**Kick-off: servo motor for machine feed axes**

A specialist builder of milling machines, selling through dealers, needs an AC servo motor with a position encoder and a holding brake. Dealers will stock one motor for every axis. A fitter must be able to change the encoder with hand tools, without pulling the rotor.

**Performance**
- 13 N m lasting at standstill, 43 N m peak, 3,000 rpm, and 3 kW lasting at that speed, from a 400 V drive.
- Smooth feed at a few rpm.
- With power off, hold a hanging axis of 6 N m with a margin of 1.5. Brake supply is 24 V.
- 1,000 N sideways at the middle of the shaft end and 300 N endwise. Bearing life 15,000 h at a mean 1,500 rpm.

**What it fits**
- Flange 140 mm square, four M10 screws on a 165 mm circle put in from behind, pilot 110 j6.
- Shaft end 24 k6 x 50 mm. Some couplings need an 8 mm key.
- M23 plugs: six contacts for power, seventeen for signals. Cables leave to the rear or either side.
- The control reads 2,048 sine periods a turn at 1 V peak to peak, a commutation track and a winding over-temperature signal.

**Room, mass and surroundings**
- At most 360 mm behind the mounting face and 145 mm above the axis, without mating plugs. Below and beside the axis, stay within the flange square.
- At most 17 kg, so that one fitter can lift it.
- IP65, with chips and coolant mist. 0 to 40 °C running, -20 °C in store.

**Making it**
- 5,000 a year, at a works cost of 600 euros or less.
- We're motor builders, with winding and machining in house. Our fine turning holds a band of 0.025 mm on a 110 mm diameter, and we grind steel only.

# The design

**Torque inside a 140 mm square**

Two torques size the motor: 13 N m that lasts, and 43 N m for acceleration. At 3,000 rpm, 3 kW is 9.5 N m, so standstill is the harder lasting case. Chips would clog a fan, so the motor has to cool through its skin and its flange.

I choose a permanent-magnet rotor in an 80 mm stator bore with a 110 mm stack. The shear stress in the gap is torque / (2π r² L): 12 kPa lasting and 39 kPa at peak. A slimmer 60 mm bore at the same stress needs a stack of 110 x (80/60)² = 196 mm. That adds 86 mm and breaks the 360 mm limit, so the wide bore wins.

The stator has 24 slots for eight poles. Twelve coils of 23 turns, each turn two 0.9 mm wires, fill one slot per coil side. I estimate 1.53 N m per ampere, so 13 N m takes about 8.5 A, or 6.7 A/mm² in 1.27 mm² of copper. The 1.15 kg of copper then loses about 140 W hot. The insulation is class F. Three thermistors, one per phase, sit in the rear end turns and trip at 130 °C.

With 24 slots and eight poles the rotor cogs every 15 degrees, which would show at slow feed. Skewing the slots would cure it but makes winding harder. Instead I split the rotor into two packs and offset their magnets by 7.5 degrees, half a period. The keyway stands 3.75 degrees off the poles, so one lamination serves both packs: the second pack is turned over. The magnets are crowned, glued and wrapped in glass tape. Over the tape the rotor measures 78.7 mm, which leaves a running gap of 0.65 mm.

**A frame that grips the stator hot and cold**

Mass and cost settle the frame. The aluminium housing weighs about 2.1 kg. In cast iron it would be 5.6 kg, taking the motor from 14.7 to about 18 kg, over the limit. A cast aluminium housing needs a die with a long core, and draft that boring must then remove. An extrusion needs one cheap die and a saw, so the housing is 6063-T6, 186 mm long, with its stator seat and both end registers bored in one chucking.

The stack is shrunk in with 0.165 to 0.2 mm of interference on 120 mm. Aluminium outgrows steel here by 0.0014 mm per kelvin, so at 110 °C at least 0.039 mm remains. That is a hoop stress of 70,000 x 0.039 / 120 = 23 MPa. If the whole wall were as thin as its thinnest 4.7 mm web, the pressure would be 23 x 4.7 / 60 = 1.8 MPa, and at a friction of 0.1 the fit would hold about 440 N m. Peak torque is 43. The fit lets go near 140 °C, above the trip. Cold is the other end: 117 MPa at 20 °C and about 150 at -20 °C, against a yield of 170. Those are means round the wall; its thin webs carry more.

Four M5 tie screws, 210 mm long, pull both shields onto the housing. They run through the ribs, 36 mm to the side of the axis and 57 mm above or below it, outside the O-rings, so their holes need no seals. Drawn to 4 kN each, they carry 16,000 x 0.1 x 0.067 = 107 N m by friction at the joints.

The front shield carries the flange and is die-cast in A380, cored from behind. Its pilot has to be turned, since we don't grind aluminium. The j6 band is 0.022 mm and we hold 0.025, so the lathe is set to keep the upper limit of +0.013, and some pilots can come out up to 0.003 too small. Each one is gauged to the full j6, down to -0.009, and small ones are scrapped. If sizes spread evenly over our band, that would be 0.003 / 0.025 = 12% of them.

**Shaft, bearings and brake**

The C45 shaft runs in a 6206 in front and a 6204 behind, 175 mm apart. The side load acts 47 mm ahead of the front bearing, which therefore sees 1,000 x 222 / 175 = 1,270 N. With 300 N endwise and up to 115 N of preload, the equivalent load is about 1.5 kN. Against a catalogue rating of 19.5 kN that is 2,200 million turns, or 24,000 h at 1,500 rpm.

The front bearing is the fixed one, held by a stamped retainer and a circlip, so heat doesn't move the coupling. The rear one floats on a wave washer. At the shaft end's 23.4 mm neck the bending stress is 20 MPa and peak torsion 17 MPa. Trebled for the notch, they combine to √(60² + 3 x 51²) = 107 MPa, against a fatigue limit of about 250 for C45. A keyway is milled for couplings that need one, and its key is packed apart.

Holding 6 N m with a margin of 1.5 asks for 9 N m. I take a stock 11 N m spring-applied brake, 80 mm across. A bigger one would hold the motor's full torque, but it would cost more and crowd the barrel, where the leads pass over it in a gap of about 7 mm.

The brake sits behind the rear bearing and the encoder behind the brake. The other way round, changing an encoder would mean taking off the brake. The bought optical encoder seats in a ground 1:10 taper under one M5 screw, and a thin torque arm lets the shaft move endwise.

Both stand inside a barrel cast in one with the rear shield. It's deep, so I choose gravity die casting in A356: the mould costs less than a pressure die of that depth, and the casting can be heat-treated.

**Getting the wires out**

The winding leads pass a slot in the rear shield, run over the brake and rise through a window into a die-cast terminal box on the barrel. Putting the box there keeps openings out of the extrusion's sides. A connection board takes the phases on 10 mm high screw terminals, and brake and thermistors on plugs with different numbers of ways, so none can be swapped. The encoder's screened cable goes straight to its receptacle. Earth has its own screw in the box.

Fixed straight sockets would dictate the cable's direction, so I use swivelling M23 elbows. They stand on the lid's diagonal, 48 mm apart. In line along the lid, the front one's mouth, turned to the rear, would face the other elbow and leave no room for its plug.

**Putting it together**

The housing is heated to 170 °C and the wound stator dropped in from the rear against a lip. The front shield goes onto the finished rotor, and a fixture guides both in, because the magnets pull hard sideways. The rear shield, tie screws, brake and encoder follow from behind, then the box and its wiring, and then the cover. To reach the encoder, a fitter takes out four M4 screws and pries the cover off at two notches.

**Check against the brief**

- **Torque, speed and power:** 13 and 43 N m, 3,000 rpm and 3 kW are the design ratings, not shown yet. Peak torque has to be worked out with saturated iron and hot magnets. Winding temperature at lasting load is to be tested on a machine plate, in 40 °C air. At 3,000 rpm the winding generates 1.53 x 314 / √3 = 277 V, under the drive's 400.
- **Smooth feed:** to be tested.
- **Brake:** met, 11 N m against 9, with a 24 V coil. It doesn't hold the motor's own 13 N m, so it's a parking brake for loads up to about 7 N m.
- **Bearing life:** met by calculation for fatigue, 24,000 h against 15,000. The sealed-in grease's life at running heat is still to be calculated.
- **Mounting:** met. Each M10 screw has 16.5 mm from its axis to the body, and its washer needs 10. The pilot keeps j6 because each one is gauged. The shaft end, which we grind, is held to k6, from +0.002 to +0.015; a band from 0 would miss it by 0.002.
- **Plugs and signals:** met, but for one pairing of exits. Each elbow swings 270 degrees, and its square flange goes on with the blocked quarter to the front. With the blocked quarter to a side, the power elbow would stop 15 degrees short of square there, and the signal elbow 25 degrees short, where its plug would strike the power elbow. As fitted, both reach the rear and either side, where the signal plug passes the power elbow with 39 mm between axes. The power cable can't leave on the signal elbow's side while the signal cable leaves to the rear: turned to the rear, the signal elbow stands in the power elbow's way, so it is swung to either side first. We must ask the builder whether any axis needs that pairing. If one does, the two receptacles must change places on its lid, which frees that pairing but blocks the reverse one.
- **Length:** met, 312 mm to the cover, 316 over its screw heads, and 318 at the power elbow's mouth at its worst angle, of 360.
- **Height:** met, 55 + 19 + 11 + 43 = 128 mm above the axis, of 145. Below and beside it the body stays within the flange square.
- **Mass:** met by estimate, 14.7 kg of 17.
- **IP65:** to be tested. The lid gasket is the place to watch, since only about 1.4 mm of its width bears at the screw posts. If it leaks, they must grow.
- **Cold store:** not shown. The stress in the housing's webs needs a calculation on the uneven wall, which must be thickened if they yield. The edges of the screw holes will set slightly, once.
- **Encoder change:** partly missed. The rotor stays in and hand tools reach everything, but the new encoder's commutation zero must be set with current in two phases, so the dealer needs a supply too. Shaft and encoder need a key that fixes their angle, with the zero set to it by the encoder's maker, so that no current is needed, nor an open brake under a hanging axis; its repeat accuracy and price have to be worked out. Getting the old encoder off is settled. A 1:10 taper grips by itself once its screw is loose: at a friction of 0.15 it takes (0.15 - 0.05) / (0.15 + 0.05) = half the screw's pull to free it. So the encoder's shaft has an M10 x 1 thread behind the screw's head. The fitter backs the M5 screw off two turns and drives a set screw against its head, which jacks the taper loose. The set screw is packed with each spare encoder.
- **Cost:** not costed. That must be done before release, scrapped pilots included, against 600 euros. The extruded housing, the single rotor lamination, the cast shields and the stock brake serve it.

The housing's two lower corners are milled to flats toward the flange. That leaves only 1.4 mm of metal outside the lower tie-screw holes there. Unless the web calculation clears it, the flats must be shallower.

The model below doesn't have the key between shaft and encoder yet, and that holds up the shaft's release.

design.py (build123d, millimetres) builds the pieces and their assembly, and ends with product, the parts list, where each made piece names the folder of its shop programs. Its other words: bodies: what moves as one, the first standing still; joins: how the copies of a body hold; joints: a tree, each at 0 in the pose drawn; after: joints that move first; holds_by: the pair that keeps a setting, or hand, or load; loose: taken away before the rest moves; stops: copies that meet at the end of a range; cables: drawn only; order: each copy with the way it comes from, and how far; show: about six seconds of the product at work; part_of: the larger machine; yearly: how many are made in a year; spec: the ratings, loads, sizes and flows of such a product; drives: what moves each axis; tools: tool points with their payload; tolerances: datums, sizes and fits that matter, by piece. Part 1 of 3:

FILE: design.py
"""Brushless AC servo motor with holding brake and encoder: 140 mm flange, 13 N m, 3000 rpm.

Round pieces are built about their own z, which points to the shaft end, with y up.
A station (.._AT) is a place along the shaft, measured from the mounting face.
"""
import math

from build123d import *


# ---- Shop allowances
STOCK, GRAVITY_STOCK = 0.5, 1  # on the faces of pressure and gravity die castings that are machined
LEAD = 0.5  # lead-in chamfer of seats and spigots
EDGE = 0.3  # chamfer of the shields' cut edges that a hand meets
PITCH = {3: 0.5, 4: 0.7, 5: 0.8, 6: 1.0, 8: 1.25}  # ISO 261 coarse threads
CLEAR = {3: 3.4, 4: 4.5, 5: 5.5}  # ISO 273 clearance holes

# ---- Flange: IEC 60072 bolt circle 165, pilot 110 j6
FLANGE, FLANGE_T, FLANGE_R = 140, 14, 8
AXIS_HEIGHT = FLANGE / 2
BOLT_CIRCLE, BOLT_HOLE = 165, 11
PILOT_D, PILOT_H = 110, 3.5
PILOT_LIMITS = [-0.009, 0.013]  # j6; fine turning holds 0.025, so small ones are gauged out
RECESS_D, RECESS_AT = 98, -9
HUB_D, HUB_AT = 59, -3
RIBS, RIB_W, RIB_AT = 8, 2.5, -4
DIMPLE_D, DIMPLE_R, DIMPLE_ANGLES = 2.6, 33.5, (55, 205)
FRONT_HUB_D, FRONT_BOSS_D = 72, 8
FRONT_THROAT_D = 44  # passes the circlip pliers
INNER_RIB_AT = -19
POCKET_AT, POCKET_RIM, POCKET_RING_D, BOLT_BOSS_D, TIE_PAD_D, CORED_RING = -5, 3.5, 125, 21, 10, (52, -4)  # the flange is cored out from behind

# ---- Body: four flats, eight ribs and a round core
FLAT_W, GROOVE, RIB_FOOT, RIB_TIP, CORE_D = 50, (61.5, 34), (63, 36), (63, 41.5), 132
HOUSING_AT, REAR_AT = -FLANGE_T, -200  # the seams lie under the paint
HOUSING_L = HOUSING_AT - REAR_AT
HOUSING_BORE = 118  # as extruded
RELIEF_FROM_AXIS, RELIEF_AT, RELIEF_RUN, RELIEF_RISE, RELIEF_BLEND = 69, -150, 18, 6, 30  # flats on the two lower corners
RELIEF_ANGLES = (222, 318)
REGISTER_D, REGISTER_L, REGISTER_RAMP, REAR_REGISTER_L = 121, 31, 4, 35  # deep enough to stand 3 off the end turns
SPIGOT_D, SPIGOT_BORE, SPIGOT_L = REGISTER_D - 0.01, 113, 7  # a transition fit, 0.06 of play at most
JOINT_RING, JOINT_CORD, JOINT_GROOVE_D, JOINT_GROOVE_W, JOINT_GROOVE_FROM = 117, 2, 117.8, 2.7, 2  # ISO 3601
TIE_X, TIE_Y = 36, 57  # well out in the ribs: the web between hole and bore carries the stator's shrink fit
TIE_D, TIE_L = 5, 210  # M5, class 10.9, drawn up to 4 kN; the hot housing adds 3
TIE_WASHER_BORE, TIE_WASHER_D, TIE_WASHER_T = 5.3, 9, 1  # ISO 7092
TIE_THREAD, TIE_DRILLED, TIE_THREAD_L, TIE_WIRE = 11, 12.5, 22, 4.48
TIE_HEAD, TIE_HEAD_H, TIE_KEY, TIE_SOCKET = 8.5, 5, 4, 2.5  # ISO 4762

# ---- Rear shield with its barrel, and the cover
PLATE_T, FLOOR_FROM = 13, 8
PLATE_EDGE_R = 0.5  # cast on the plate's rear edge
BARREL_D, BARREL_DRAFT, MOTOR_AT = 104, 1, -312
EAR_X, EAR_Y, EAR_R = 31, 44, 5
COVER_T = 3
COVER_AT = MOTOR_AT + COVER_T
BARREL_L = REAR_AT - COVER_AT
BARREL_BORE, BARREL_THROAT = 96, 93.4  # at the mouth and at the floor
COVER_SEAT_D, COVER_SEAT_L, COVER_SPIGOT_L, COVER_SPIGOT_BORE = 98, 7, 6, 90
COVER_SPIGOT_D = COVER_SEAT_D - 0.06
COVER_RING, COVER_CORD, COVER_GROOVE_D, COVER_GROOVE_W, COVER_GROOVE_FROM = 95, 1.5, 95.6, 2, 2  # ISO 3601
COVER_THREAD, COVER_DRILLED = 11, 13  # M4
PRY_W, PRY_H, PRY_R, PRY_CORNER = 10, 1.2, 49.3, 3.5  # two notches under the rim take a blade, outside the O-ring
REAR_HUB_D, REAR_HUB_H, REAR_THROAT_D = 57, 13, 33  # the throat passes over the brake's hub
LEAD_SLOT_R, LEAD_SLOT_W, LEAD_SLOT_ANGLE = 44, 4.6, 44  # way for the winding's leads
PAD_TOP, PAD_FROM, PAD_INSET = 55, -219, 0.5  # the faced seat of the terminal box

# ---- Terminal box and lid
BOX_AT, BOX_L, BOX_W, BOX_H, BOX_R, BOX_WALL = -264, 86, 58, 19, 5, 3
BOX_DRAFT, BOX_INNER_DRAFT, POST_R = 1.5, 2.5, 4.6
GASKET_T, GASKET_GAP, GASKET_W, GASKET_PLAY = 1, 0.8, 3, 0.25  # box and lid seat metal on metal, which fixes the squeeze and earths them
LAND_L, LAND_W, LAND_R = 78.5, 50.5, 1.5  # under the box, inside its gasket
FOOT_R = 3  # under the lid's corners, outside its gasket
LID_SCREW_X, LID_SCREW_Y, LID_THREAD, LID_DRILLED = BOX_L / 2 - BOX_R, BOX_W / 2 - BOX_R, 9.5, 11  # M4
BOX_SCREW_X, BOX_SCREW_Y = 28.5, 19.5
WINDOW_X, WINDOW_L, WINDOW_W, WINDOW_R = 30, 16, 28, 4.5
EARTH_X, EARTH_Y, EARTH_BOSS_D, EARTH_BOSS_H = -31, 10, 9, 6
LUG_T, LOCK_WASHER_D, LOCK_WASHER_T = 0.8, 7, 1.2  # DIN 7980 M4
BOARD_L, BOARD_W, BOARD_T, BOARD_R = 44, 48, 1.6, 2
BOARD_SCREW_X, BOARD_SCREW_Y, BOARD_HOLE, BOARD_BOSS_D, BOARD_BOSS_H = 18, 20, 3.2, 6.5, 4.5
LID_T, CROWN_L, CROWN_W, CROWN_H, CROWN_R, CROWN_CORNER, SCALLOP_R = 4, 79, 52, 10, 3, 9.5, 3.9
SEAT, SEAT_H, SEAT_X, SEAT_Y = 29, 11, 19.5, 14
LID_HOLLOW, SEAT_UNDER, SEAT_HOLE, SEAT_THREAD, SEAT_DRILLED = 7, 2, 16, 5.8, 6.7
BOX_Z = AXIS_HEIGHT + PAD_TOP
BOARD_Z, EARTH_Z = BOX_Z + BOX_WALL + BOARD_BOSS_H, BOX_Z + BOX_WALL + EARTH_BOSS_H
LID_Z = BOX_Z + BOX_H
SEAT_Z = LID_Z + SEAT_H

# ---- Connection board: places of its terminals
PHASE_Y, PHASE_PITCH, WINDING_TERMINAL_X, POWER_TERMINAL_X = -11.8, 7.62, 9, -1
TERMINAL_W, TERMINAL_H = 8.1, 10  # low screw terminals GMKDSN 1,5/3-7,62, 630 V 16 A: they stay below the lid's receptacle seats
MOTOR_PLUG, BRAKE_PLUG, SENSOR_PLUG, PLUG_PITCH, PLUG_L = (6, 9.25), (-5, 8), (-6, 19.3), 2.5, 10
MOTOR_WAYS, BRAKE_WAYS, SENSOR_WAYS = 4, 3, 2  # no two plugs are alike, so none can be swapped
PEG_D, PEG_FROM = 1.7, 7.2  # the headers' locating pegs, from their pins

# ---- M23 elbow receptacles, flange holes on a 22.6 square: the screw heads stand clear of the elbow
BASE, BASE_T, BASE_R, BASE_HOLES, BASE_BORE = 28, 3, 2.5, 22.6, 17
ELBOW_D, ELBOW_H, SWIVEL_H, ELBOW_BORE = 26, 43, 7, 23
MOUTH_Z, MOUTH_D, MOUTH_FROM, MOUTH_TO, SLEEVE_D, SLEEVE_BORE = 29, 25, 22, 33, 23, 20
INSERT_FROM, INSERT_TO, PIN_L = 14, 22, 17
POWER_SWIVEL, SIGNAL_SWIVEL = 15, -25
POWER_RANGE, SIGNAL_RANGE = [-180, 90], [-90, 180]  # each swivels through 270, with the blocked quarter to the front
SIGNAL_ASIDE = -90 - SIGNAL_SWIVEL  # square to its own side, clear of the power elbow's swing
BASE_RING, BASE_CORD, BASE_GROOVE = 19, 1.5, 1.15
GROMMET_D, GROMMET_BORE, GROMMET_RIM_D, GROMMET_RIM = 16.6, 14.4, 19, 0.8  # keeps the leads off the lid's edge

# ---- Stator: 24 slots
STATOR_D, STATOR_BORE, STACK_AT, STACK_L = 120, 80, -50, 110
SHRINK = 0.2  # 0.165 at least in the H7 seat, which loses 0.0014 a kelvin: at 110 C the fit holds 500 N m, and it lets go at 140 C
SHEET = 0.5
SHEETS = round(STACK_L / SHEET)
STACK_END = STACK_AT - STACK_L
SLOTS, SLOT_MOUTH, TIP_R, SHOULDER_R, SLOT_FLOOR_R, TOOTH_W = 24, 2.5, 41, 42, 53.2, 5.4
SLOT_PITCH = 360 / SLOTS
SLOT_CENTRE_R = (SLOT_FLOOR_R + TOOTH_W / 2) / (1 + math.sin(math.radians(SLOT_PITCH / 2)))  # of the round floor between two parallel teeth
NOTCH_W, NOTCH_H, NOTCH_R, NOTCH_FLOOR_R = 4.5, 3.5, 0.5, 57.5  # clocks the stack on the stacking, winding and shrinking fixtures
LINER_T, CUFF, VARNISH = 0.25, 3, 0.02
WEDGE_T, WEDGE_CENTRE_R, WEDGE_END_R = 0.35, 43.5, 46  # the liner runs up to the tooth tips, and the wedge laps 4 inside it
COILS, COIL_SPAN = SLOTS // 2, 3 * SLOT_PITCH
OUTER_TIER, INNER_TIER = (53.5, 57.5, 4, 16), (43, 53, 16.3, 24)  # end turns: radii, and distances from the stack
PAPER_T, PAPER_BORE, PAPER_D, PAPER_ANGLE, PAPER_FROM, PAPER_TO = 0.25, 84, 114, 27, 0.5, 20  # phase insulation, 4 past the copper
PAPER_R, PAPER_AT = SLOT_FLOOR_R + VARNISH, OUTER_TIER[3] + VARNISH
TAPE_W, TAPE_T = 2, 0.3
SENSOR_L, SENSOR_W, SENSOR_T, SENSOR_R, SENSOR_SUNK, SENSOR_ANGLE = 8, 4, 2, 48, 0.5, -SLOT_PITCH  # buried in an end turn, under a lacing

# ---- Rotor: 8 poles in two packs
POLES, SKEW, ROTOR_CORE_D, POCKET_D, POCKET_CIRCLE = 8, 7.5, 70, 11, 51
POLE_PITCH = 360 / POLES
NIB_W, NIB_H = 1.6, 0.8
MAGNET_T, MAGNET_EDGE, MAGNET_ANGLE, MAGNET_L, GLUE = 4, 1.4, 42, STACK_L / 2, 0.03
ROTOR_D, BAND_T = ROTOR_CORE_D + 2 * MAGNET_T, 0.35
RING_T, RING_PRESS = 6, 0.08

# ---- Shaft: end 24 k6 x 50 to DIN 748, centre hole M8 to DIN 332
END_D, END_L, END_THREAD, END_DRILLED, END_CENTRE = 24.002, 50, 19, 25, 12  # under the cap; drawn at k6's lower limit
COLLAR_D, CORE_SEAT_D, CORE_SEAT_AT, WAIST_D, TAIL_D, TAIL_AT = 38, 30, -168, 26, 18, -257
UNDERCUT_W, UNDERCUT = 2, 0.3  # run-out for the grinding wheel
CORE_KEY, BRAKE_KEY = (8, 7, 100, 4, 3.3), (6, 6, 14, 3.5, 2.8)  # DIN 6885: width, height, length, depth in shaft and hub
END_KEY = (8, 7, 40, 4, 3.3)  # the keyway under the cap; its key is packed apart, for couplings that need one
TAPER_D, TAPER_L, TAPER, TAIL_THREAD, TAIL_DRILLED, TAIL_CENTRE = 9.25, 14, 0.1, 25, 29, 10.5  # encoder taper 1:10 with M5
NOSE_L = 12  # of the encoder's cone

# ---- Bearings and their fittings
FRONT_BEARING, FRONT_BEARING_AT = (30, 62, 16, 40), -14  # 6206: bore, outside, width, over the inner ring
REAR_BEARING, REAR_BEARING_AT = (20, 47, 14, 28.6), -190  # 6204
FRONT_BEARING_END, REAR_BEARING_END = FRONT_BEARING_AT - FRONT_BEARING[2], REAR_BEARING_AT - REAR_BEARING[2]
RETAINER_D, RETAINER_BORE, RETAINER_T, RETAINER_CIRCLE, RETAINER_THREAD, RETAINER_DRILLED = 79, 55, 2, 69, 7.5, 8.5  # M3
RETAINER_NIP = 0.2  # the outer ring stands so far out of its hub, less up to 0.12 of its own: the retainer clamps it with 600 N or more
FRONT_HUB_AT = FRONT_BEARING_END + RETAINER_NIP
FRONT_CLIP, TAIL_CLIP = (28.6, 1.6, 1.5, 5, 3.5, 2, 4.2), (17, 1.3, 1.2, 3.9, 2.4, 2, 3)  # DIN 471 30 and 18: groove, its width, thickness, lug, back, plier hole, gap
WAVE_D, WAVE_BORE, WAVE_T, WAVE_H = 46.6, 39.2, 0.6, 2  # the gap lies between 1.7 and 2.7, cold or hot: 115 to 65 N
SEAL_D, SEAL_W, SEAL_AT = 50, 7, -10.3  # DIN 3760

# ---- Brake and encoder
BRAKE_AT, BRAKE_D, BRAKE_L, BRAKE_CIRCLE, BRAKE_BORE = REAR_AT - PLATE_T, 80, 38, 68, 33
BRAKE_FLANGE, BRAKE_DISC, BRAKE_PLATE, BRAKE_GAP, BRAKE_SLEEVE = 4, 5, 4, 0.2, 7  # its maker sets the gap by the sleeves
BRAKE_HUB_D, BRAKE_HUB_L, SPLINES, SPLINE_ROOT_D, SPLINE_W = 31, 18, 12, 28, 4
BRAKE_REGISTER, BRAKE_PLAY, BRAKE_BOSS_D, BRAKE_ANGLE = 1.5, 0.03, 9, 30
BRAKE_HUB_AT = BRAKE_AT - BRAKE_FLANGE / 2
BRAKE_HUB_END = BRAKE_HUB_AT - BRAKE_HUB_L
CARRIER_AT, CARRIER_D, CARRIER_T, CARRIER_BORE, CARRIER_PILOT_D, CARRIER_PILOT_L = BRAKE_AT - BRAKE_L, 79, 8, 26, 52, 2
CARRIER_DISH_D, CARRIER_DISH = 54, 3
ARM_AT, ARM_T, ARM_CIRCLE, ARM_H = CARRIER_AT - CARRIER_T, 0.4, 66, 3
ENCODER_AT, ENCODER_D, ENCODER_L, ENCODER_SHAFT_D, ENCODER_SCREW_AT = ARM_AT - ARM_H, 56, 40, 14, -285
JACK_D, JACK_L = 10, 12  # M10 x 1 behind the encoder screw's head: a set screw driven against the head jacks the taper loose
SOCKET_R, SOCKET_L, SOCKET_W, SOCKET_DEPTH, PLUG_GRIP = 16, 11, 5.5, 4, 5.5  # in the encoder's back, facing the cover

# ---- Shipping cap and label
CAP_D, CAP_AT, CAP_L, CAP_END, CAP_R, CAP_OFF = 28, 3, 51, 2, 4, 90
LABEL_L, LABEL_W, LABEL_T, LABEL_AT, LABEL_Y = 100, 13, 0.15, -128, -11.5


def polar(radius, angle):
    return radius * math.cos(math.radians(angle)), radius * math.sin(math.radians(angle))


def corners(x, y):
    return [(x, y), (-x, y), (-x, -y), (x, -y)]


def lean(height, angle):
    return height * math.tan(math.radians(angle))


BOLT_HOLES = [polar(BOLT_CIRCLE / 2, 45 + 90 * k) for k in range(4)]
RETAINER_HOLES = [polar(RETAINER_CIRCLE / 2, 45 + 90 * k) for k in range(4)]
TIE_HOLES, COVER_HOLES = corners(TIE_X, TIE_Y), corners(EAR_X, EAR_Y)
BRAKE_HOLES = [polar(BRAKE_CIRCLE / 2, BRAKE_ANGLE + 120 * k) for k in range(3)]
ARM_HOLES = [(ARM_CIRCLE / 2, 0), (-ARM_CIRCLE / 2, 0)]
LID_HOLES, BOX_HOLES, BOARD_HOLES = corners(LID_SCREW_X, LID_SCREW_Y), corners(BOX_SCREW_X, BOX_SCREW_Y), corners(BOARD_SCREW_X, BOARD_SCREW_Y)
SEATS = [(-SEAT_X, -SEAT_Y), (SEAT_X, SEAT_Y)]  # power, signal
SEAT_HOLES = [(x + u, y + v) for x, y in SEATS for u, v in corners(BASE_HOLES / 2, BASE_HOLES / 2)]
SLOT_ANGLES = [SLOT_PITCH * (k + 0.5) for k in range(SLOTS)]
POLE_ANGLES = [POLE_PITCH * (k + 0.5) + SKEW / 2 for k in range(POLES)]
POWER_PINS = [polar(5.5, 30 + 60 * k) for k in range(6)]
SIGNAL_PINS = [*(polar(7, 360 * k / 11) for k in range(11)), *(polar(3.5, 72 * k) for k in range(5)), (0, 0)]


# ---------------------------------------------------------------- shared sketches and features
def outline(points, plane=Plane.XY):
    """A closed polygon; a third number rounds that corner."""
    with BuildSketch() as sketch:
        with BuildLine():
            Polyline(*[p[:2] for p in points], close=True)
        make_face()
        for x, y, radius in (p for p in points if len(p) == 3):
            fillet(sketch.vertices().sort_by_distance((x, y, 0))[0], radius)
    face = sketch.face()
    return plane * (face if face.normal_at().Z > 0 else -face)


def half_section(*points):
    """(radius, z) corners of a round piece, to be revolved about z."""
    return outline(points, Plane.XZ)


def ring_section(bore, outside, low, high):
    return half_section((bore / 2, low), (outside / 2, low), (outside / 2, high), (bore / 2, high))


def drafted_down(face, top, depth, draft):
    """A prism that hangs from z = top and narrows by its draft."""
    with BuildPart() as prism:
        extrude(face, amount=depth, taper=draft)
    return prism.part.mirror(Plane.XY.offset(top / 2))


def rounded(length, width, radius):
    with BuildSketch() as sketch:
        RectangleRounded(length, width, radius)
    return sketch.face()


def cut_corners(length, width, corner):
    with BuildSketch() as sketch:
        Rectangle(length, width)
        chamfer(sketch.vertices(), corner)
    return sketch.face()


def face_at(part, level, axis=Axis.Z):
    """The largest flat face at that level."""
    return part.faces().filter_by(axis).filter_by_position(axis, level - 0.01, level + 0.01).sort_by(SortBy.AREA)[-1]


def tapped_hole(d, thread, drilled, point=140):
    """A blind tapped hole that runs down from z = 0."""
    core = (d - PITCH[d]) / 2
    with BuildPart() as hole:
        revolve(half_section((0, 0), (d / 2, 0), (d / 2, -thread), (core, -thread), (core, -drilled), (0, -drilled - lean(core, 90 - point / 2))), Axis.Z)
    return hole.part


def radial_rib(inner, outer, top, foot, width=RIB_W):
    """A drafted rib along x, from its crest down to its foot."""
    root = width / 2 + lean(abs(top - foot), 3)
    with BuildPart() as rib:
        extrude(outline([(-root, foot), (root, foot), (width / 2, top), (-width / 2, top)], Plane.YZ.offset(inner)), amount=outer - inner)
    return rib.part


def spigot_cut(face, way):
    """What is turned off round a shield's spigot: the seating face, the fit, its O-ring groove and lead-in."""
    r, floor, start, end = SPIGOT_D / 2, JOINT_GROOVE_D / 2, JOINT_GROOVE_FROM, JOINT_GROOVE_FROM + JOINT_GROOVE_W
    steps = [(FLANGE, 0), (r, 0), (r, start), (floor, start), (floor, end), (r, end), (r, SPIGOT_L - LEAD), (r - LEAD, SPIGOT_L),
             (SPIGOT_BORE / 2 - 1, SPIGOT_L), (SPIGOT_BORE / 2 - 1, SPIGOT_L + 2), (FLANGE, SPIGOT_L + 2)]
    return half_section(*[(radius, face + way * z) for radius, z in steps])


def flange_pockets():
    with BuildSketch() as sketch:
        Rectangle(FLANGE - 2 * POCKET_RIM, FLANGE - 2 * POCKET_RIM)
        Circle(POCKET_RING_D / 2, mode=Mode.SUBTRACT)
        with PolarLocations(BOLT_CIRCLE / 2, 4, 45):
            Circle(BOLT_BOSS_D / 2, mode=Mode.SUBTRACT)
            Rectangle(2 * BOLT_BOSS_D, 2 * RIB_W, mode=Mode.SUBTRACT)
        with Locations(*TIE_HOLES):
            Circle(TIE_PAD_D / 2, mode=Mode.SUBTRACT)
        fillet(sketch.vertices(), 2)
    return sketch.sketch


def body_outline():
    eighth = [(FLANGE / 2, FLAT_W / 2), GROOVE, RIB_FOOT, RIB_TIP]
    quarter = [*eighth, (RIB_TIP[1], RIB_TIP[1]), *((y, x) for x, y in reversed(eighth))]
    with BuildSketch() as sketch:
        Polygon(*quarter, *((-y, x) for x, y in quarter), *((-x, -y) for x, y in quarter), *((y, -x) for x, y in quarter), align=None)
        Circle(CORE_D / 2)
        fillet(sketch.vertices(), 1.2)
    return sketch.face()


def barrel(top, depth, draft):
    """The round barrel with its four screw ribs, from z = top down to its small end."""
    grown = lean(depth, draft)
    with BuildPart() as part:
        add(drafted_down(rounded(2 * (EAR_X + EAR_R + grown), 2 * (EAR_Y + EAR_R + grown), EAR_R + grown), top, depth, draft))
        with Locations((0, 0, top)):
            Cone(BARREL_D / 2, BARREL_D / 2 + grown, depth, align=(Align.CENTER, Align.CENTER, Align.MAX))
    return part.part


def box_room(post):
    with BuildSketch() as sketch:
        Rectangle(BOX_L - 2 * BOX_WALL, BOX_W - 2 * BOX_WALL)
        with Locations(*LID_HOLES):
            Circle(post, mode=Mode.SUBTRACT)
        fillet(sketch.vertices(), 2.5)
    return sketch.face()


def lid_feet(grown=0.0):
    """The four corners of the lid, each from a round about its screw out past the edge."""
    reach = 2 * BOX_R
    with BuildSketch() as sketch:
        with Locations(*corners(LID_SCREW_X + reach - FOOT_R, LID_SCREW_Y + reach - FOOT_R)):
            RectangleRounded(2 * (reach + grown), 2 * (reach + grown), FOOT_R + grown)
    return sketch.sketch


def notch_outline():
    return Pos(0, NOTCH_FLOOR_R + NOTCH_H / 2) * rounded(NOTCH_W, NOTCH_H, NOTCH_R)


def slot_half(radius, inset=0.0):
    """Half the width of a slot between parallel teeth."""
    angle = math.radians(SLOT_PITCH / 2)
    return (radius * math.sin(angle) - TOOTH_W / 2 - inset) / math.cos(angle)


def pear(inset, *points):
    """A slot along x: these corners on one side of its mouth, straight flanks and a round floor."""
    along, across = polar(SLOT_FLOOR_R - SLOT_CENTRE_R - inset, 90 + SLOT_PITCH / 2)
    flank = [*points, (SLOT_CENTRE_R + along, across)]
    with BuildSketch() as sketch:
        with BuildLine():
            sides = Polyline(*reversed(flank), *((x, -y) for x, y in flank))
            ThreePointArc(sides @ 1, (SLOT_FLOOR_R - inset, 0), sides @ 0)
        make_face()
    return sketch.face()


def slot_outline():
    return pear(0, (STATOR_BORE / 2 - 1, SLOT_MOUTH / 2), (TIP_R, SLOT_MOUTH / 2), (SHOULDER_R, slot_half(SHOULDER_R)))


def slot_filling(inset, start):
    return pear(inset, (start, slot_half(start, inset)))


def arch(inset, end):
    """The mouth's end of a slot: a round nose under the tooth tips, and straight flanks out to the radius end."""
    radius = slot_half(WEDGE_CENTRE_R, inset) * math.cos(math.radians(SLOT_PITCH / 2))
    along, across = polar(radius, 90 + SLOT_PITCH / 2)
    flank = [(end, slot_half(end, inset)), (WEDGE_CENTRE_R + along, across)]
    with BuildSketch() as sketch:
        with BuildLine():
            sides = Polyline(*((x, -y) for x, y in reversed(flank)), *flank)
            ThreePointArc(sides @ 1, (WEDGE_CENTRE_R - radius, 0), sides @ 0)
        make_face()
    return sketch.face()


def spline(play=0.0):
    with BuildSketch() as sketch:
        Circle(SPLINE_ROOT_D / 2 + play)
        with PolarLocations(0, SPLINES):
            Rectangle(BRAKE_HUB_D, SPLINE_W + 2 * play, align=(Align.MIN, Align.CENTER))
        Circle(BRAKE_HUB_D / 2 + play, mode=Mode.INTERSECT)
    return sketch.face()


def tier_section(tier):
    inner, outer, near, far = tier
    return [(inner, near, 1.9), (outer, near, 1.9), (outer, far, 1.9), (inner, far, 1.9)]


# ---------------------------------------------------------------- frame
def front_shield_casting():
    back, hub, seat, throat = HOUSING_AT - STOCK, FRONT_HUB_D / 2, FRONT_BEARING[1] / 2 - STOCK, FRONT_THROAT_D / 2 - STOCK
    pilot, spigot, seal, tip, end = PILOT_D / 2 + STOCK, SPIGOT_D / 2 + STOCK, SEAL_D / 2 - STOCK, HOUSING_AT - SPIGOT_L - STOCK, FRONT_HUB_AT - STOCK
    ring, ring_at = CORED_RING
    with BuildPart() as casting:
        with BuildSketch(Plane.XY.offset(back)):
            RectangleRounded(FLANGE, FLANGE, FLANGE_R)
        extrude(amount=FLANGE_T + 2 * STOCK, taper=1.3)
        Cylinder(SPIGOT_BORE / 2 + 2, 3 * FLANGE_T, mode=Mode.SUBTRACT)
        revolve(half_section(
            (spigot + 2, STOCK), (pilot + 0.2, STOCK, 0.8), (pilot, PILOT_H + STOCK), (RECESS_D / 2, PILOT_H + STOCK),
            (RECESS_D / 2 - 0.7, RECESS_AT, 1.5), (HUB_D / 2 + 0.4, RECESS_AT, 1.5), (HUB_D / 2, HUB_AT + STOCK),
            (seal, HUB_AT + STOCK), (seal - 0.4, SEAL_AT + STOCK, 0.8), (throat, SEAL_AT + STOCK), (throat - 0.3, back),
            (seat - 0.7, back, 0.8), (seat, end), (hub, end), (hub + 0.8, HOUSING_AT + 1, 1.5), (ring, HOUSING_AT + 1, 2), (ring + 0.5, ring_at, 1),
            (SPIGOT_BORE / 2 - 0.2, ring_at, 1), (SPIGOT_BORE / 2 + 0.5, tip), (spigot, tip), (spigot + 0.2, back, 0.8), (spigot + 2, back)), Axis.Z)
        with BuildSketch(Plane.XY.offset(back)):
            add(flange_pockets())
        extrude(amount=POCKET_AT - back, taper=3.2, mode=Mode.SUBTRACT)
        with Locations(*[(x, y, back) for x, y in TIE_HOLES]):
            Cone(1.9, 1.35, TIE_THREAD, align=(Align.CENTER, Align.CENTER, Align.MIN), mode=Mode.SUBTRACT)
        with Locations(*[(x, y, end) for x, y in RETAINER_HOLES]):  # bosses for the retainer's screws
            Cone(FRONT_BOSS_D / 2, FRONT_BOSS_D / 2 + 0.6, HOUSING_AT + 2 - end, align=(Align.CENTER, Align.CENTER, Align.MIN))
        revolve(half_section((0, back), (seat - 0.7, back, 0.8), (seat, end), (0, end)), Axis.Z, mode=Mode.SUBTRACT)
        with PolarLocations(0, RIBS):
            add(radial_rib(HUB_D / 2 - 1, RECESS_D / 2 + 1, RIB_AT, RECESS_AT - 1))
            add(radial_rib(hub - 1, SPIGOT_BORE / 2 + 1, INNER_RIB_AT, HOUSING_AT + 2))
            add(radial_rib(ring - 1, SPIGOT_BORE / 2 + 1, INNER_RIB_AT, ring_at + 1))
        with Locations(*[(*polar(DIMPLE_R, angle), RECESS_AT) for angle in DIMPLE_ANGLES]):
            Cone(DIMPLE_D / 4, DIMPLE_D / 2, DIMPLE_D / 2, align=(Align.CENTER, Align.CENTER, Align.MAX), mode=Mode.SUBTRACT)
        with Locations(*[(x, y, -FLANGE_T / 2) for x, y in BOLT_HOLES]):
            Cone(BOLT_HOLE / 2 - 0.9, BOLT_HOLE / 2 - 0.25, FLANGE_T + 2 * STOCK, mode=Mode.SUBTRACT)
    return casting.part


def make_front_shield():
    pilot, seal, throat, seat = PILOT_D / 2, SEAL_D / 2, FRONT_THROAT_D / 2, FRONT_BEARING[1] / 2
    mouth, hub, bosses = RECESS_D / 2, HUB_D / 2, (RETAINER_CIRCLE + FRONT_BOSS_D) / 2 + 1
    with BuildPart() as shield:
        add(front_shield_casting())
        revolve(half_section((FLANGE, 0), (pilot, 0), (pilot, PILOT_H - LEAD), (pilot - LEAD, PILOT_H), (mouth + EDGE, PILOT_H), (mouth - EDGE, PILOT_H - 2 * EDGE),
                             (mouth - EDGE, PILOT_H + 1), (FLANGE, PILOT_H + 1)), Axis.Z, mode=Mode.SUBTRACT)
        revolve(spigot_cut(HOUSING_AT, -1), Axis.Z, mode=Mode.SUBTRACT)
        revolve(half_section(  # seal seat, throat and bearing seat
            (0, 0), (hub + EDGE, 0), (hub + EDGE, HUB_AT - 2 * EDGE), (hub - EDGE, HUB_AT), (seal + LEAD, HUB_AT), (seal, HUB_AT - LEAD), (seal, SEAL_AT), (throat, SEAL_AT),
            (throat, FRONT_BEARING_AT), (seat, FRONT_BEARING_AT), (seat, FRONT_HUB_AT + LEAD), (seat + LEAD, FRONT_HUB_AT), (bosses, FRONT_HUB_AT),
            (bosses, FRONT_HUB_AT - 1), (0, FRONT_HUB_AT - 1)), Axis.Z, mode=Mode.SUBTRACT)
        with Locations(*BOLT_HOLES):
            Hole(BOLT_HOLE / 2)
        for level in (0, HOUSING_AT):  # the flange's outline, its bolt holes and its pockets
            rims = [wire for wire in face_at(shield, level).wires() if wire.length > 3 * BOLT_HOLE and wire.distance_to((0, 0, level)) > SPIGOT_D / 2 + 1]
            chamfer([edge for wire in rims for edge in wire.edges()], EDGE)
        with Locations(*[Location((x, y, HOUSING_AT), (180, 0, 0)) for x, y in TIE_HOLES]):
            add(tapped_hole(TIE_D, TIE_THREAD, TIE_DRILLED, point=180), mode=Mode.SUBTRACT)
        with Locations(*[Location((x, y, FRONT_HUB_AT), (180, 0, 0)) for x, y in RETAINER_HOLES]):
            add(tapped_hole(3, RETAINER_THREAD, RETAINER_DRILLED), mode=Mode.SUBTRACT)
    return shield.part


def make_bearing_retainer():
    with BuildPart() as retainer:
        with BuildSketch():
            Circle(RETAINER_D / 2)
            Circle(RETAINER_BORE / 2, mode=Mode.SUBTRACT)
            with Locations(*RETAINER_HOLES):
                Circle(CLEAR[3] / 2, mode=Mode.SUBTRACT)
        extrude(amount=RETAINER_T)
    return retainer.part


def housing_section():
    with BuildSketch() as sketch:
        add(body_outline())
        Circle(HOUSING_BORE / 2, mode=Mode.SUBTRACT)
        with Locations(*TIE_HOLES):
            Circle(CLEAR[TIE_D] / 2, mode=Mode.SUBTRACT)
    return sketch.face()


def make_housing():
    register, bore, seat = REGISTER_D / 2, HOUSING_BORE / 2, STATOR_D / 2
    shoulder, mouth, relief = STACK_AT - HOUSING_AT, REAR_REGISTER_L - HOUSING_L, RELIEF_AT - HOUSING_AT
    with BuildPart() as housing:
        extrude(housing_section(), amount=-HOUSING_L)
        revolve(half_section((0, 0), (register + LEAD, 0), (register, -1), (register, -REGISTER_L), (bore, -REGISTER_L - REGISTER_RAMP), (0, -REGISTER_L - REGISTER_RAMP)), Axis.Z, mode=Mode.SUBTRACT)
        revolve(half_section((0, shoulder), (seat, shoulder), (seat, mouth + 2), (register, mouth), (register, 1 - HOUSING_L), (register + LEAD, -HOUSING_L), (0, -HOUSING_L)), Axis.Z, mode=Mode.SUBTRACT)
        flat, rib = RELIEF_FROM_AXIS, RELIEF_FROM_AXIS + RELIEF_RISE
        run_out = outline([(flat, 1), (flat, relief, RELIEF_BLEND), (rib, relief - RELIEF_RUN), (rib + 1, 1)], Plane.XZ)
        for angle in RELIEF_ANGLES:
            extrude(run_out.rotate(Axis.Z, angle), amount=FLAT_W / 2, both=True, mode=Mode.SUBTRACT)
    return housing.part


def rear_shield_casting():
    stock = GRAVITY_STOCK
    length, spigot, hub, seat, throat = BARREL_L + stock - PLATE_T, SPIGOT_D / 2 + stock, REAR_HUB_D / 2, REAR_BEARING[1] / 2 - stock, REAR_THROAT_D / 2 - stock
    tip, top, floor, register = SPIGOT_L + stock, REAR_HUB_H + stock, REAR_BEARING_END - WAVE_H - REAR_AT + stock, BRAKE_D / 2 - stock
    pad = REAR_AT - PLATE_T - BOX_AT + BOX_L / 2 - PAD_INSET
    side, crest = BOX_W / 2 - PAD_INSET + lean(pad, BARREL_DRAFT), PAD_TOP + stock + lean(pad, BARREL_DRAFT)
    with BuildPart() as casting:
        add(drafted_down(body_outline(), stock, PLATE_T + stock, 1.3))
        fillet(face_at(casting, -PLATE_T).edges(), PLATE_EDGE_R)
        add(barrel(-PLATE_T, length, BARREL_DRAFT))
        add(drafted_down(outline([(-side, EAR_Y - 3), (side, EAR_Y - 3), (side, crest, 1.2), (-side, crest, 1.2)]), -PLATE_T, pad, BARREL_DRAFT))
        revolve(half_section((0, stock), (spigot + 0.2, stock), (spigot, tip), (hub + 1, tip), (hub, top), (0, top)), Axis.Z)
        revolve(half_section((hub, top), (hub + 0.8, -FLOOR_FROM, 1.5), (SPIGOT_BORE / 2 - 0.7, -FLOOR_FROM, 1.5), (SPIGOT_BORE / 2, tip), (SPIGOT_BORE / 2, top)), Axis.Z, mode=Mode.SUBTRACT)
        with PolarLocations(0, 6):
            add(radial_rib(hub - 1, SPIGOT_BORE / 2 + 1, -1, -FLOOR_FROM - 1, 1.4 * RIB_W))
        with BuildSketch(Plane.XY.offset(-FLOOR_FROM)):
            with PolarLocations(BRAKE_CIRCLE / 2 - 2.5, 3, BRAKE_ANGLE):
                SlotCenterToCenter(5, BRAKE_BOSS_D + 1)
        extrude(amount=FLOOR_FROM, taper=3)
        revolve(half_section(  # bearing pocket, throat and the room for brake and encoder
            (0, top), (seat, top), (seat - 0.7, floor), (throat, floor), (throat - 0.2, -FLOOR_FROM), (throat, -PLATE_T - stock),
            (register - 0.1, -PLATE_T - stock), (register, -PLATE_T - BRAKE_REGISTER), (BARREL_THROAT / 2, -PLATE_T - BRAKE_REGISTER),
            (BARREL_BORE / 2, -BARREL_L - stock), (0, -BARREL_L - stock)), Axis.Z, mode=Mode.SUBTRACT)
        with BuildSketch(Plane.XY.offset(-PLATE_T - BRAKE_REGISTER)):
            SlotArc(CenterArc((0, 0), LEAD_SLOT_R, 90 - LEAD_SLOT_ANGLE / 2, LEAD_SLOT_ANGLE, mode=Mode.PRIVATE), LEAD_SLOT_W)
        extrude(amount=PLATE_T + BRAKE_REGISTER - FLOOR_FROM, dir=(0, 0, 1), taper=3.5, mode=Mode.SUBTRACT)
    return casting.part


def make_rear_shield():
    seat, throat, floor, register, mouth = REAR_BEARING[1] / 2, REAR_THROAT_D / 2, REAR_BEARING_END - WAVE_H - REAR_AT, BRAKE_D / 2 + BRAKE_PLAY, COVER_SEAT_D / 2
    pad = Plane((0, PAD_TOP, BOX_AT - REAR_AT), x_dir=(0, 0, 1), z_dir=(0, 1, 0))
    with BuildPart() as shield:
        add(rear_shield_casting())
        revolve(spigot_cut(0, 1), Axis.Z, mode=Mode.SUBTRACT)
        revolve(half_section(  # bearing seat, throat and brake seat
            (0, REAR_HUB_H + 2), (REAR_HUB_D / 2 + 1, REAR_HUB_H + 2), (REAR_HUB_D / 2 + 1, REAR_HUB_H), (seat + LEAD, REAR_HUB_H), (seat, REAR_HUB_H - LEAD),
            (seat, floor), (throat, floor), (throat, -PLATE_T), (register, -PLATE_T), (register, -PLATE_T - BRAKE_REGISTER + LEAD),
            (register + LEAD, -PLATE_T - BRAKE_REGISTER), (0, -PLATE_T - BRAKE_REGISTER)), Axis.Z, mode=Mode.SUBTRACT)
        revolve(half_section(  # seat for the cover
            (0, COVER_SEAT_L - BARREL_L), (mouth, COVER_SEAT_L - BARREL_L), (mouth, 1 - BARREL_L), (mouth + LEAD, -BARREL_L),
            (FLANGE / 2, -BARREL_L), (FLANGE / 2, -BARREL_L - 2), (0, -BARREL_L - 2)), Axis.Z, mode=Mode.SUBTRACT)
        with Locations((0, PAD_TOP, PAD_FROM - REAR_AT)):
            Box(BOX_W + 4, 3, BARREL_L, align=(Align.CENTER, Align.MIN, Align.MAX), mode=Mode.SUBTRACT)
        for level in (0, -BARREL_L):
            chamfer(face_at(shield, level).outer_wire().edges(), EDGE)
        chamfer(face_at(shield, PAD_TOP, Axis.Y).edges().sort_by(Axis.Z)[:3], EDGE)
        with BuildSketch(pad):
            with Locations((WINDOW_X, 0)):
                RectangleRounded(WINDOW_L, WINDOW_W, WINDOW_R)
            with Locations(*BOX_HOLES):
                Circle(2)
        extrude(amount=EAR_Y - 3 - PAD_TOP, mode=Mode.SUBTRACT)
        with Locations(*TIE_HOLES):
            Cylinder(CLEAR[TIE_D] / 2, 2 * PLATE_T, mode=Mode.SUBTRACT)
        with Locations(*BRAKE_HOLES):
            Cylinder(2, 2 * PLATE_T, mode=Mode.SUBTRACT)
        with Locations(*[Location((x, y, -BARREL_L), (180, 0, 0)) for x, y in COVER_HOLES]):
            add(tapped_hole(4, COVER_THREAD, COVER_DRILLED), mode=Mode.SUBTRACT)
    return shield.part


def encoder_cover_casting():
    spigot, tip = COVER_SEAT_D / 2 + STOCK, COVER_SPIGOT_L + STOCK
    with BuildPart() as casting:
        add(barrel(STOCK, COVER_T + STOCK, 2))
        revolve(half_section((0, STOCK), (spigot + 0.2, STOCK), (spigot, tip), (0, tip)), Axis.Z)
        revolve(half_section((0, 0), (COVER_SPIGOT_BORE / 2 - 0.5, 0, 1.5), (COVER_SPIGOT_BORE / 2, tip), (0, tip)), Axis.Z, mode=Mode.SUBTRACT)
    return casting.part


def make_encoder_cover():
    r, floor, start, end, inner = COVER_SPIGOT_D / 2, COVER_GROOVE_D / 2, COVER_GROOVE_FROM, COVER_GROOVE_FROM + COVER_GROOVE_W, COVER_SPIGOT_BORE / 2 - 1
    with BuildPart() as cover:
        add(encoder_cover_casting())
        revolve(half_section((FLANGE, 0), (r, 0), (r, start), (floor, start), (floor, end), (r, end), (r, COVER_SPIGOT_L - LEAD), (r - LEAD, COVER_SPIGOT_L),
                             (inner, COVER_SPIGOT_L), (inner, COVER_SPIGOT_L + 1), (FLANGE, COVER_SPIGOT_L + 1)), Axis.Z, mode=Mode.SUBTRACT)
        with Locations(*COVER_HOLES):
            Hole(CLEAR[4] / 2)
        with BuildSketch():  # the pry notches
            with PolarLocations(PRY_R, 2):
                RectangleRounded(PRY_W, PRY_W, PRY_CORNER, align=(Align.MIN, Align.CENTER))
        extrude(amount=-PRY_H, mode=Mode.SUBTRACT)
    return cover.part


def make_encoder_carrier():
    r, pilot, bore, dish = CARRIER_D / 2, CARRIER_PILOT_D / 2 - BRAKE_PLAY, CARRIER_BORE / 2, CARRIER_DISH_D / 2
    with BuildPart() as carrier:
        revolve(half_section((bore, CARRIER_PILOT_L), (pilot - LEAD, CARRIER_PILOT_L), (pilot, CARRIER_PILOT_L - LEAD), (pilot, 0), (r - LEAD, 0), (r, -LEAD),
                             (r, -CARRIER_T), (dish, -CARRIER_T), (dish - CARRIER_DISH, CARRIER_DISH - CARRIER_T), (bore, CARRIER_DISH - CARRIER_T)), Axis.Z)
        with Locations(*BRAKE_HOLES):
            Hole(CLEAR[4] / 2)
        with Locations(*ARM_HOLES):
            Hole(1.5)
    return carrier.part


def make_tie_screw():
    """Longer than a stock screw: an ISO 4762 head on the wire, with a rolled M5 thread."""
    wire, head, start = TIE_WIRE / 2, TIE_HEAD / 2, TIE_THREAD_L - TIE_L
    with BuildPart() as screw:
        revolve(half_section((0, -TIE_L), (TIE_D / 2, -TIE_L), (TIE_D / 2, start), (wire, start), (wire, 0), (head, 0), (head, 0.9 * TIE_HEAD_H), (head - 0.1 * TIE_HEAD_H, TIE_HEAD_H), (0, TIE_HEAD_H)), Axis.Z)
        with BuildSketch(Plane.XY.offset(TIE_HEAD_H)):
            RegularPolygon(TIE_KEY / 2, 6, major_radius=False)
        extrude(amount=-TIE_SOCKET, mode=Mode.SUBTRACT)
    return screw.part


# ---------------------------------------------------------------- terminal box
def terminal_box_casting():
    top = BOX_H + STOCK
    with BuildPart() as casting:
        add(drafted_down(rounded(BOX_L, BOX_W, BOX_R), top, top + STOCK, BOX_DRAFT))
        add(drafted_down(box_room(POST_R), top, top - BOX_WALL, BOX_INNER_DRAFT), mode=Mode.SUBTRACT)
        fillet(casting.faces().filter_by(Plane.XY).sort_by(Axis.Z)[1].edges(), 1)
        with BuildSketch(Plane.XY.offset(BOX_WALL)):
            with Locations(*BOARD_HOLES):
                Circle(BOARD_BOSS_D / 2 + 0.3)
        extrude(amount=BOARD_BOSS_H, taper=5)
        with BuildSketch(Plane.XY.offset(BOX_WALL)):
            with Locations((EARTH_X, EARTH_Y)):
                Circle(EARTH_BOSS_D / 2 + 0.4)
        extrude(amount=EARTH_BOSS_H, taper=4)
        with Locations((WINDOW_X, 0)):
            add(drafted_down(rounded(WINDOW_L, WINDOW_W, WINDOW_R), BOX_WALL, BOX_WALL + STOCK, 5), mode=Mode.SUBTRACT)
    return casting.part


def make_terminal_box():
    with BuildPart() as box:
        add(terminal_box_casting())
        split(bisect_by=Plane.XY, keep=Keep.TOP)
        split(bisect_by=Plane.XY.offset(BOX_H), keep=Keep.BOTTOM)
        with BuildSketch():  # the gasket's rebate
            Rectangle(BOX_L, BOX_W)
            RectangleRounded(LAND_L, LAND_W, LAND_R, mode=Mode.SUBTRACT)
        extrude(amount=GASKET_GAP, mode=Mode.SUBTRACT)
        with Locations(*[(x, y, BOX_H) for x, y in LID_HOLES]):
            add(tapped_hole(4, LID_THREAD, LID_DRILLED), mode=Mode.SUBTRACT)
        with Locations(*BOX_HOLES):
            Hole(CLEAR[4] / 2)
        with Locations(*BOARD_HOLES):
            Hole(1.5)
        with Locations((EARTH_X, EARTH_Y)):
            Hole(2)
    return box.part


def box_lid_casting():
    under, ledge = Plane.XY.offset(-STOCK), Plane.XY.offset(LID_T)
    with BuildPart() as crown:
        with BuildSketch(ledge) as plan:
            add(cut_corners(CROWN_L, CROWN_W, CROWN_CORNER))
            fillet(plan.vertices(), 5)
        extrude(amount=CROWN_H - LID_T, taper=15)
        fillet(crown.edges().group_by(Axis.Z)[-1], CROWN_R)
        with BuildSketch(ledge):
            with Locations(*SEATS):
                RectangleRounded(SEAT, SEAT, BASE_R)
        extrude(amount=SEAT_H + STOCK - LID_T, taper=3)
        with Locations(*[(x, y, LID_T) for x, y in LID_HOLES]):
            Cone(SCALLOP_R, SCALLOP_R + 0.4, SEAT_H - LID_T + 1, align=(Align.CENTER, Align.CENTER, Align.MIN), mode=Mode.SUBTRACT)
    with BuildPart() as casting:
        with BuildSketch(under):
            RectangleRounded(BOX_L, BOX_W, BOX_R)
        extrude(amount=LID_T + STOCK, taper=3)
        add(crown.part)
        extrude(under * box_room(POST_R), amount=SEAT_UNDER + STOCK, taper=6, mode=Mode.SUBTRACT)
        with BuildSketch(Plane.XY.offset(SEAT_UNDER)) as hollow:
            add(cut_corners(CROWN_L - 15, CROWN_W - 3.5, CROWN_CORNER / 2))
            with Locations(*SEATS):
                Rectangle(SEAT - 2, SEAT - 2, mode=Mode.SUBTRACT)
            fillet(hollow.vertices(), 2)
        extrude(amount=LID_HOLLOW - SEAT_UNDER, taper=10, mode=Mode.SUBTRACT)
        with BuildSketch(Plane.XY.offset(SEAT_UNDER)):
            with Locations(*SEATS):
                Circle(SEAT_HOLE / 2 + 0.5)
        extrude(amount=SEAT_H + STOCK - SEAT_UNDER, taper=3, mode=Mode.SUBTRACT)
    return casting.part


def make_box_lid():
    with BuildPart() as lid:
        add(box_lid_casting())
        split(bisect_by=Plane.XY, keep=Keep.TOP)
        split(bisect_by=Plane.XY.offset(SEAT_H), keep=Keep.BOTTOM)
        with BuildSketch():  # the gasket's seat
            Rectangle(BOX_L, BOX_W)
            add(lid_feet(), mode=Mode.SUBTRACT)
        extrude(amount=GASKET_GAP, mode=Mode.SUBTRACT)
        with Locations(*LID_HOLES):
            Hole(CLEAR[4] / 2)
        with Locations(*[(x, y, SEAT_H) for x, y in SEAT_HOLES]):
            add(tapped_hole(3, SEAT_THREAD, SEAT_DRILLED), mode=Mode.SUBTRACT)
    return lid.part


def make_box_gasket():
    land = rounded(LAND_L, LAND_W, LAND_R)
    with BuildPart() as gasket:
        with BuildSketch():
            add(offset(land, GASKET_PLAY + GASKET_W, mode=Mode.PRIVATE))
            add(offset(land, GASKET_PLAY, mode=Mode.PRIVATE), mode=Mode.SUBTRACT)
        extrude(amount=GASKET_T)
    return gasket.part


def make_lid_gasket():
    """It runs inside the screws, and the lid's feet locate it."""
    with BuildSketch() as opening:
        Rectangle(BOX_L - 2 * GASKET_W, BOX_W - 2 * GASKET_W)
        add(lid_feet(GASKET_PLAY + GASKET_W), mode=Mode.SUBTRACT)
    with BuildPart() as gasket:
        with BuildSketch():
            Rectangle(BOX_L, BOX_W)
            add(lid_feet(GASKET_PLAY), mode=Mode.SUBTRACT)
            add(opening.sketch, mode=Mode.SUBTRACT)
        extrude(amount=GASKET_T)
    return gasket.part


def make_connection_board():
    with BuildPart() as board:
        with BuildSketch():
            RectangleRounded(BOARD_L, BOARD_W, BOARD_R)
            with Locations(*BOARD_HOLES):
                Circle(BOARD_HOLE / 2, mode=Mode.SUBTRACT)
            for (x, y), way, pins in ((MOTOR_PLUG, 1, MOTOR_WAYS), (BRAKE_PLUG, -1, BRAKE_WAYS), (SENSOR_PLUG, 1, SENSOR_WAYS)):
                with Locations((x + way * PEG_FROM, y)):
                    with GridLocations(0, (pins - 1) * PLUG_PITCH, 1, 2):
                        Circle(PEG_D / 2, mode=Mode.SUBTRACT)
        extrude(amount=BOARD_T)
    return board.part


# ---------------------------------------------------------------- stator
def make_stator_lamination():
    with BuildPart() as lamination:
        with BuildSketch():
            Circle((STATOR_D + SHRINK) / 2)
            Circle(STATOR_BORE / 2, mode=Mode.SUBTRACT)
            with PolarLocations(0, SLOTS, SLOT_ANGLES[0]):
                add(slot_outline(), mode=Mode.SUBTRACT)
            add(notch_outline(), mode=Mode.SUBTRACT)
        extrude(amount=SHEET)
    return lamination.part


def make_slot_liner():
    with BuildPart() as liner:
        with BuildSketch():
            add(slot_filling(0, SHOULDER_R))
            add(slot_filling(LINER_T, SHOULDER_R - 1), mode=Mode.SUBTRACT)
        extrude(amount=STACK_L / 2 + CUFF, both=True)
    return liner.part


def make_slot_wedge():
    """A hollow wedge: it bears under the tooth tips, and its legs lie between the liner and the wires."""
    with BuildPart() as wedge:
        with BuildSketch():
            add(arch(LINER_T + VARNISH, WEDGE_END_R))
            add(arch(LINER_T + VARNISH + WEDGE_T, WEDGE_END_R + 1), mode=Mode.SUBTRACT)
        extrude(amount=STACK_L / 2 + CUFF, both=True)
    return wedge.part


def make_phase_separator():
    """Tucked behind the liners' cuffs, it parts an outer coil from the two inner coils that pass under it."""
    high = (PAPER_TO - PAPER_FROM) / 2
    with BuildPart() as separator:
        revolve(ring_section(2 * PAPER_R, 2 * (PAPER_R + PAPER_T), -high, high).rotate(Axis.Z, -PAPER_ANGLE / 2), Axis.Z, PAPER_ANGLE)
    return separator.part


def make_tier_separator():
    """It lies between the two tiers of end turns, notched for the inner coils and the phase separators."""
    reach, half = OUTER_TIER[0], PAPER_ANGLE / 2 + 0.1
    with BuildSketch() as notch:
        Polygon((0, 0), polar(PAPER_D, -half), polar(PAPER_D, half), align=None)
        Circle(reach, mode=Mode.INTERSECT)
    with BuildPart() as separator:
        with BuildSketch():
            Circle(PAPER_D / 2)
            Circle(PAPER_BORE / 2, mode=Mode.SUBTRACT)
            with PolarLocations(0, COILS // 2):
                add(notch.sketch, mode=Mode.SUBTRACT)
        extrude(amount=PAPER_T)
    return separator.part

def make_coil(tier):
    """23 turns of two 0.9 mm wires, drawn as one bundle: two slot sides and an end turn at each end"""
    inner, outer, near, far = tier
    end, half, lined, start_r = STACK_L / 2, 4.6, LINER_T + VARNISH, INNER_TIER[0]
    with BuildPart() as coil:
        with BuildSketch():
            with PolarLocations(0, 2, -COIL_SPAN / 2, 2 * COIL_SPAN):
                add(slot_filling(lined, WEDGE_END_R + 0.1))
                add(arch(lined + WEDGE_T + VARNISH, WEDGE_END_R + 1))
        extrude(amount=end + CUFF + 0.1)
        with BuildSketch(Plane.XY.offset(end + CUFF + 0.1)):
            with PolarLocations(0, 2, -COIL_SPAN / 2, 2 * COIL_SPAN):
                add(slot_filling(lined, start_r - 0.2))
        extrude(amount=far - CUFF - 5.4)
        for start in (-COIL_SPAN / 2, COIL_SPAN / 2):  # the knuckles, where the wires turn out of the slot
            knuckle = half_section((start_r + 0.1, end + near + 0.3, 1), (outer - 0.2, end + near + 0.3, 2), (outer - 0.2, end + far - 0.2, 2), (start_r + 0.1, end + far - 0.2, 5))
            revolve(knuckle.rotate(Axis.Z, start - half), Axis.Z, 2 * half)
        bridge = half_section(*[(r, end + z, corner) for r, z, corner in tier_section(tier)])
        revolve(bridge.rotate(Axis.Z, -COIL_SPAN / 2), Axis.Z, COIL_SPAN)
        mirror(about=Plane.XY)
    return coil.part


def make_outer_coil():
    return make_coil(OUTER_TIER)


def make_inner_coil():
    return make_coil(INNER_TIER)


def make_sensed_coil():
    """An inner coil whose rear end turn is parted for a thermistor."""
    with BuildPart() as coil:
        add(make_inner_coil())
        with BuildSketch(Plane.XY.offset(-STACK_L / 2 - INNER_TIER[3])):
            with PolarLocations(SENSOR_R, 1, SENSOR_ANGLE):
                RectangleRounded(SENSOR_W + 2 * VARNISH, SENSOR_L + 2 * VARNISH, 1)
        extrude(amount=SENSOR_SUNK + SENSOR_T, mode=Mode.SUBTRACT)
    return coil.part


def make_lacing():
    """A turn of tape round both tiers of end turns and the separator between them."""
    (a, b, c, _), (e, f, _, h) = OUTER_TIER, INNER_TIER
    with BuildPart() as lacing:
        with BuildSketch(Plane.XZ):
            bundle = outline([(a + 1.4, c - 0.1, 1.9), (b + 0.1, c - 0.1, 1.9), (b + 0.1, PAPER_AT + 0.3, 1.9), (f - 0.2, h + VARNISH, 1.9), (e - 0.05, h + VARNISH, 1.9),
                              (PAPER_BORE / 2 - 0.7, PAPER_AT - 0.5, 1.9)])
            add(offset(bundle, TAPE_T, mode=Mode.PRIVATE))
            add(bundle, mode=Mode.SUBTRACT)
        extrude(amount=TAPE_W / 2, both=True)
    return lacing.part


def make_thermistor():
    with BuildPart() as sensor:
        with BuildSketch():
            RectangleRounded(SENSOR_W, SENSOR_L, 1)
        extrude(amount=SENSOR_T)
    return sensor.part


# ---------------------------------------------------------------- rotor
def shaft_steps():
    """(radius, station) along the outside of the shaft, from its end to its tail."""
    end, front, collar, core, waist, rear, tail = END_D / 2, FRONT_BEARING[0] / 2, COLLAR_D / 2, CORE_SEAT_D / 2, WAIST_D / 2, REAR_BEARING[0] / 2, TAIL_D / 2
    ring_at, clip_at, tail_clip_end = STACK_AT + RING_T, FRONT_BEARING_AT + FRONT_CLIP[1], BRAKE_HUB_END - TAIL_CLIP[1]

    def undercut(radius, shoulder, way):
        return [(radius, shoulder + way * UNDERCUT_W), (radius - UNDERCUT, shoulder + way * UNDERCUT_W), (radius - UNDERCUT, shoulder)][::way]

    return [(end - 1, END_L), (end, END_L - 1), *undercut(end, 0, 1), (front - LEAD, 0), (front, -1.5),
            (front, clip_at), (FRONT_CLIP[0] / 2, clip_at), (FRONT_CLIP[0] / 2, FRONT_BEARING_AT), (front, FRONT_BEARING_AT),
            *undercut(front, FRONT_BEARING_END, 1), (collar - LEAD, FRONT_BEARING_END), (collar, FRONT_BEARING_END - LEAD),
            (collar, ring_at), *undercut(core, ring_at, -1), (core, CORE_SEAT_AT + 1.5), (core - LEAD, CORE_SEAT_AT),
            (waist, CORE_SEAT_AT), (waist, REAR_BEARING_AT + LEAD), (waist - LEAD, REAR_BEARING_AT), *undercut(rear, REAR_BEARING_AT, -1),
            (rear, BRAKE_HUB_AT + 1), (rear - UNDERCUT, BRAKE_HUB_AT), *undercut(tail, BRAKE_HUB_AT, -1),
            (tail, BRAKE_HUB_END), (TAIL_CLIP[0] / 2, BRAKE_HUB_END), (TAIL_CLIP[0] / 2, tail_clip_end), (tail, tail_clip_end),
            (tail, TAIL_AT + LEAD), (tail - LEAD, TAIL_AT)]


KEYWAYS = [(END_KEY, END_D, END_L / 2), (CORE_KEY, CORE_SEAT_D, STACK_AT - STACK_L / 2), (BRAKE_KEY, TAIL_D, BRAKE_HUB_AT - BRAKE_HUB_L / 2)]


def make_shaft():
    with BuildPart() as shaft:
        revolve(half_section((0, END_L), *shaft_steps(), (TAPER_D / 2, TAIL_AT), ((TAPER_D - TAPER * TAPER_L) / 2, TAIL_AT + TAPER_L), (0, TAIL_AT + TAPER_L)), Axis.Z)
        with Locations((0, 0, END_L)):
            add(tapped_hole(8, END_THREAD, END_DRILLED), mode=Mode.SUBTRACT)
            Cone(0, END_CENTRE / 2, lean(END_CENTRE / 2, 60), align=(Align.CENTER, Align.CENTER, Align.MAX), mode=Mode.SUBTRACT)
        with Locations(Location((0, 0, TAIL_AT), (180, 0, 0))):
            add(tapped_hole(5, TAIL_THREAD, TAIL_DRILLED), mode=Mode.SUBTRACT)
            Cone(0, TAIL_CENTRE / 2, lean(TAIL_CENTRE / 2, 60), align=(Align.CENTER, Align.CENTER, Align.MAX), mode=Mode.SUBTRACT)
        for (width, _, length, depth, _), seat, station in KEYWAYS:
            with BuildSketch(Plane((0, seat / 2 - depth, station), x_dir=(0, 0, 1), z_dir=(0, 1, 0))):
                SlotOverall(length, width)
            extrude(amount=depth, mode=Mode.SUBTRACT)
    return shaft.part


def make_rotor_lamination():
    """The keyway stands half the skew off the poles, so a pack that is turned over is offset by the whole of it."""
    with BuildPart() as lamination:
        with BuildSketch():
            Circle(ROTOR_CORE_D / 2)
            with PolarLocations(ROTOR_CORE_D / 2, POLES, SKEW / 2):
                RectangleRounded(2 * NIB_H, NIB_W, 0.3)
            with PolarLocations(POCKET_CIRCLE / 2, POLES, POLE_ANGLES[0]):
                Circle(POCKET_D / 2, mode=Mode.SUBTRACT)
            Circle(CORE_SEAT_D / 2 + 0.02, mode=Mode.SUBTRACT)
            RectangleRounded(CORE_KEY[0] + 0.04, CORE_SEAT_D / 2 + CORE_KEY[4], 0.3, align=(Align.CENTER, Align.MIN), mode=Mode.SUBTRACT)
        extrude(amount=SHEET)
    return lamination.part


def make_magnet():
    """Crowned, for a sinusoidal field."""
    r, half = ROTOR_CORE_D / 2 + GLUE, MAGNET_ANGLE / 2
    with BuildPart() as magnet:
        with BuildSketch():
            with BuildLine():
                under = ThreePointArc(polar(r, -half), (r, 0), polar(r, half))
                crown = ThreePointArc(polar(r + MAGNET_EDGE, -half), (ROTOR_D / 2, 0), polar(r + MAGNET_EDGE, half))
                Line(under @ 0, crown @ 0)
                Line(under @ 1, crown @ 1)
            make_face()
        extrude(amount=MAGNET_L)
    return magnet.part
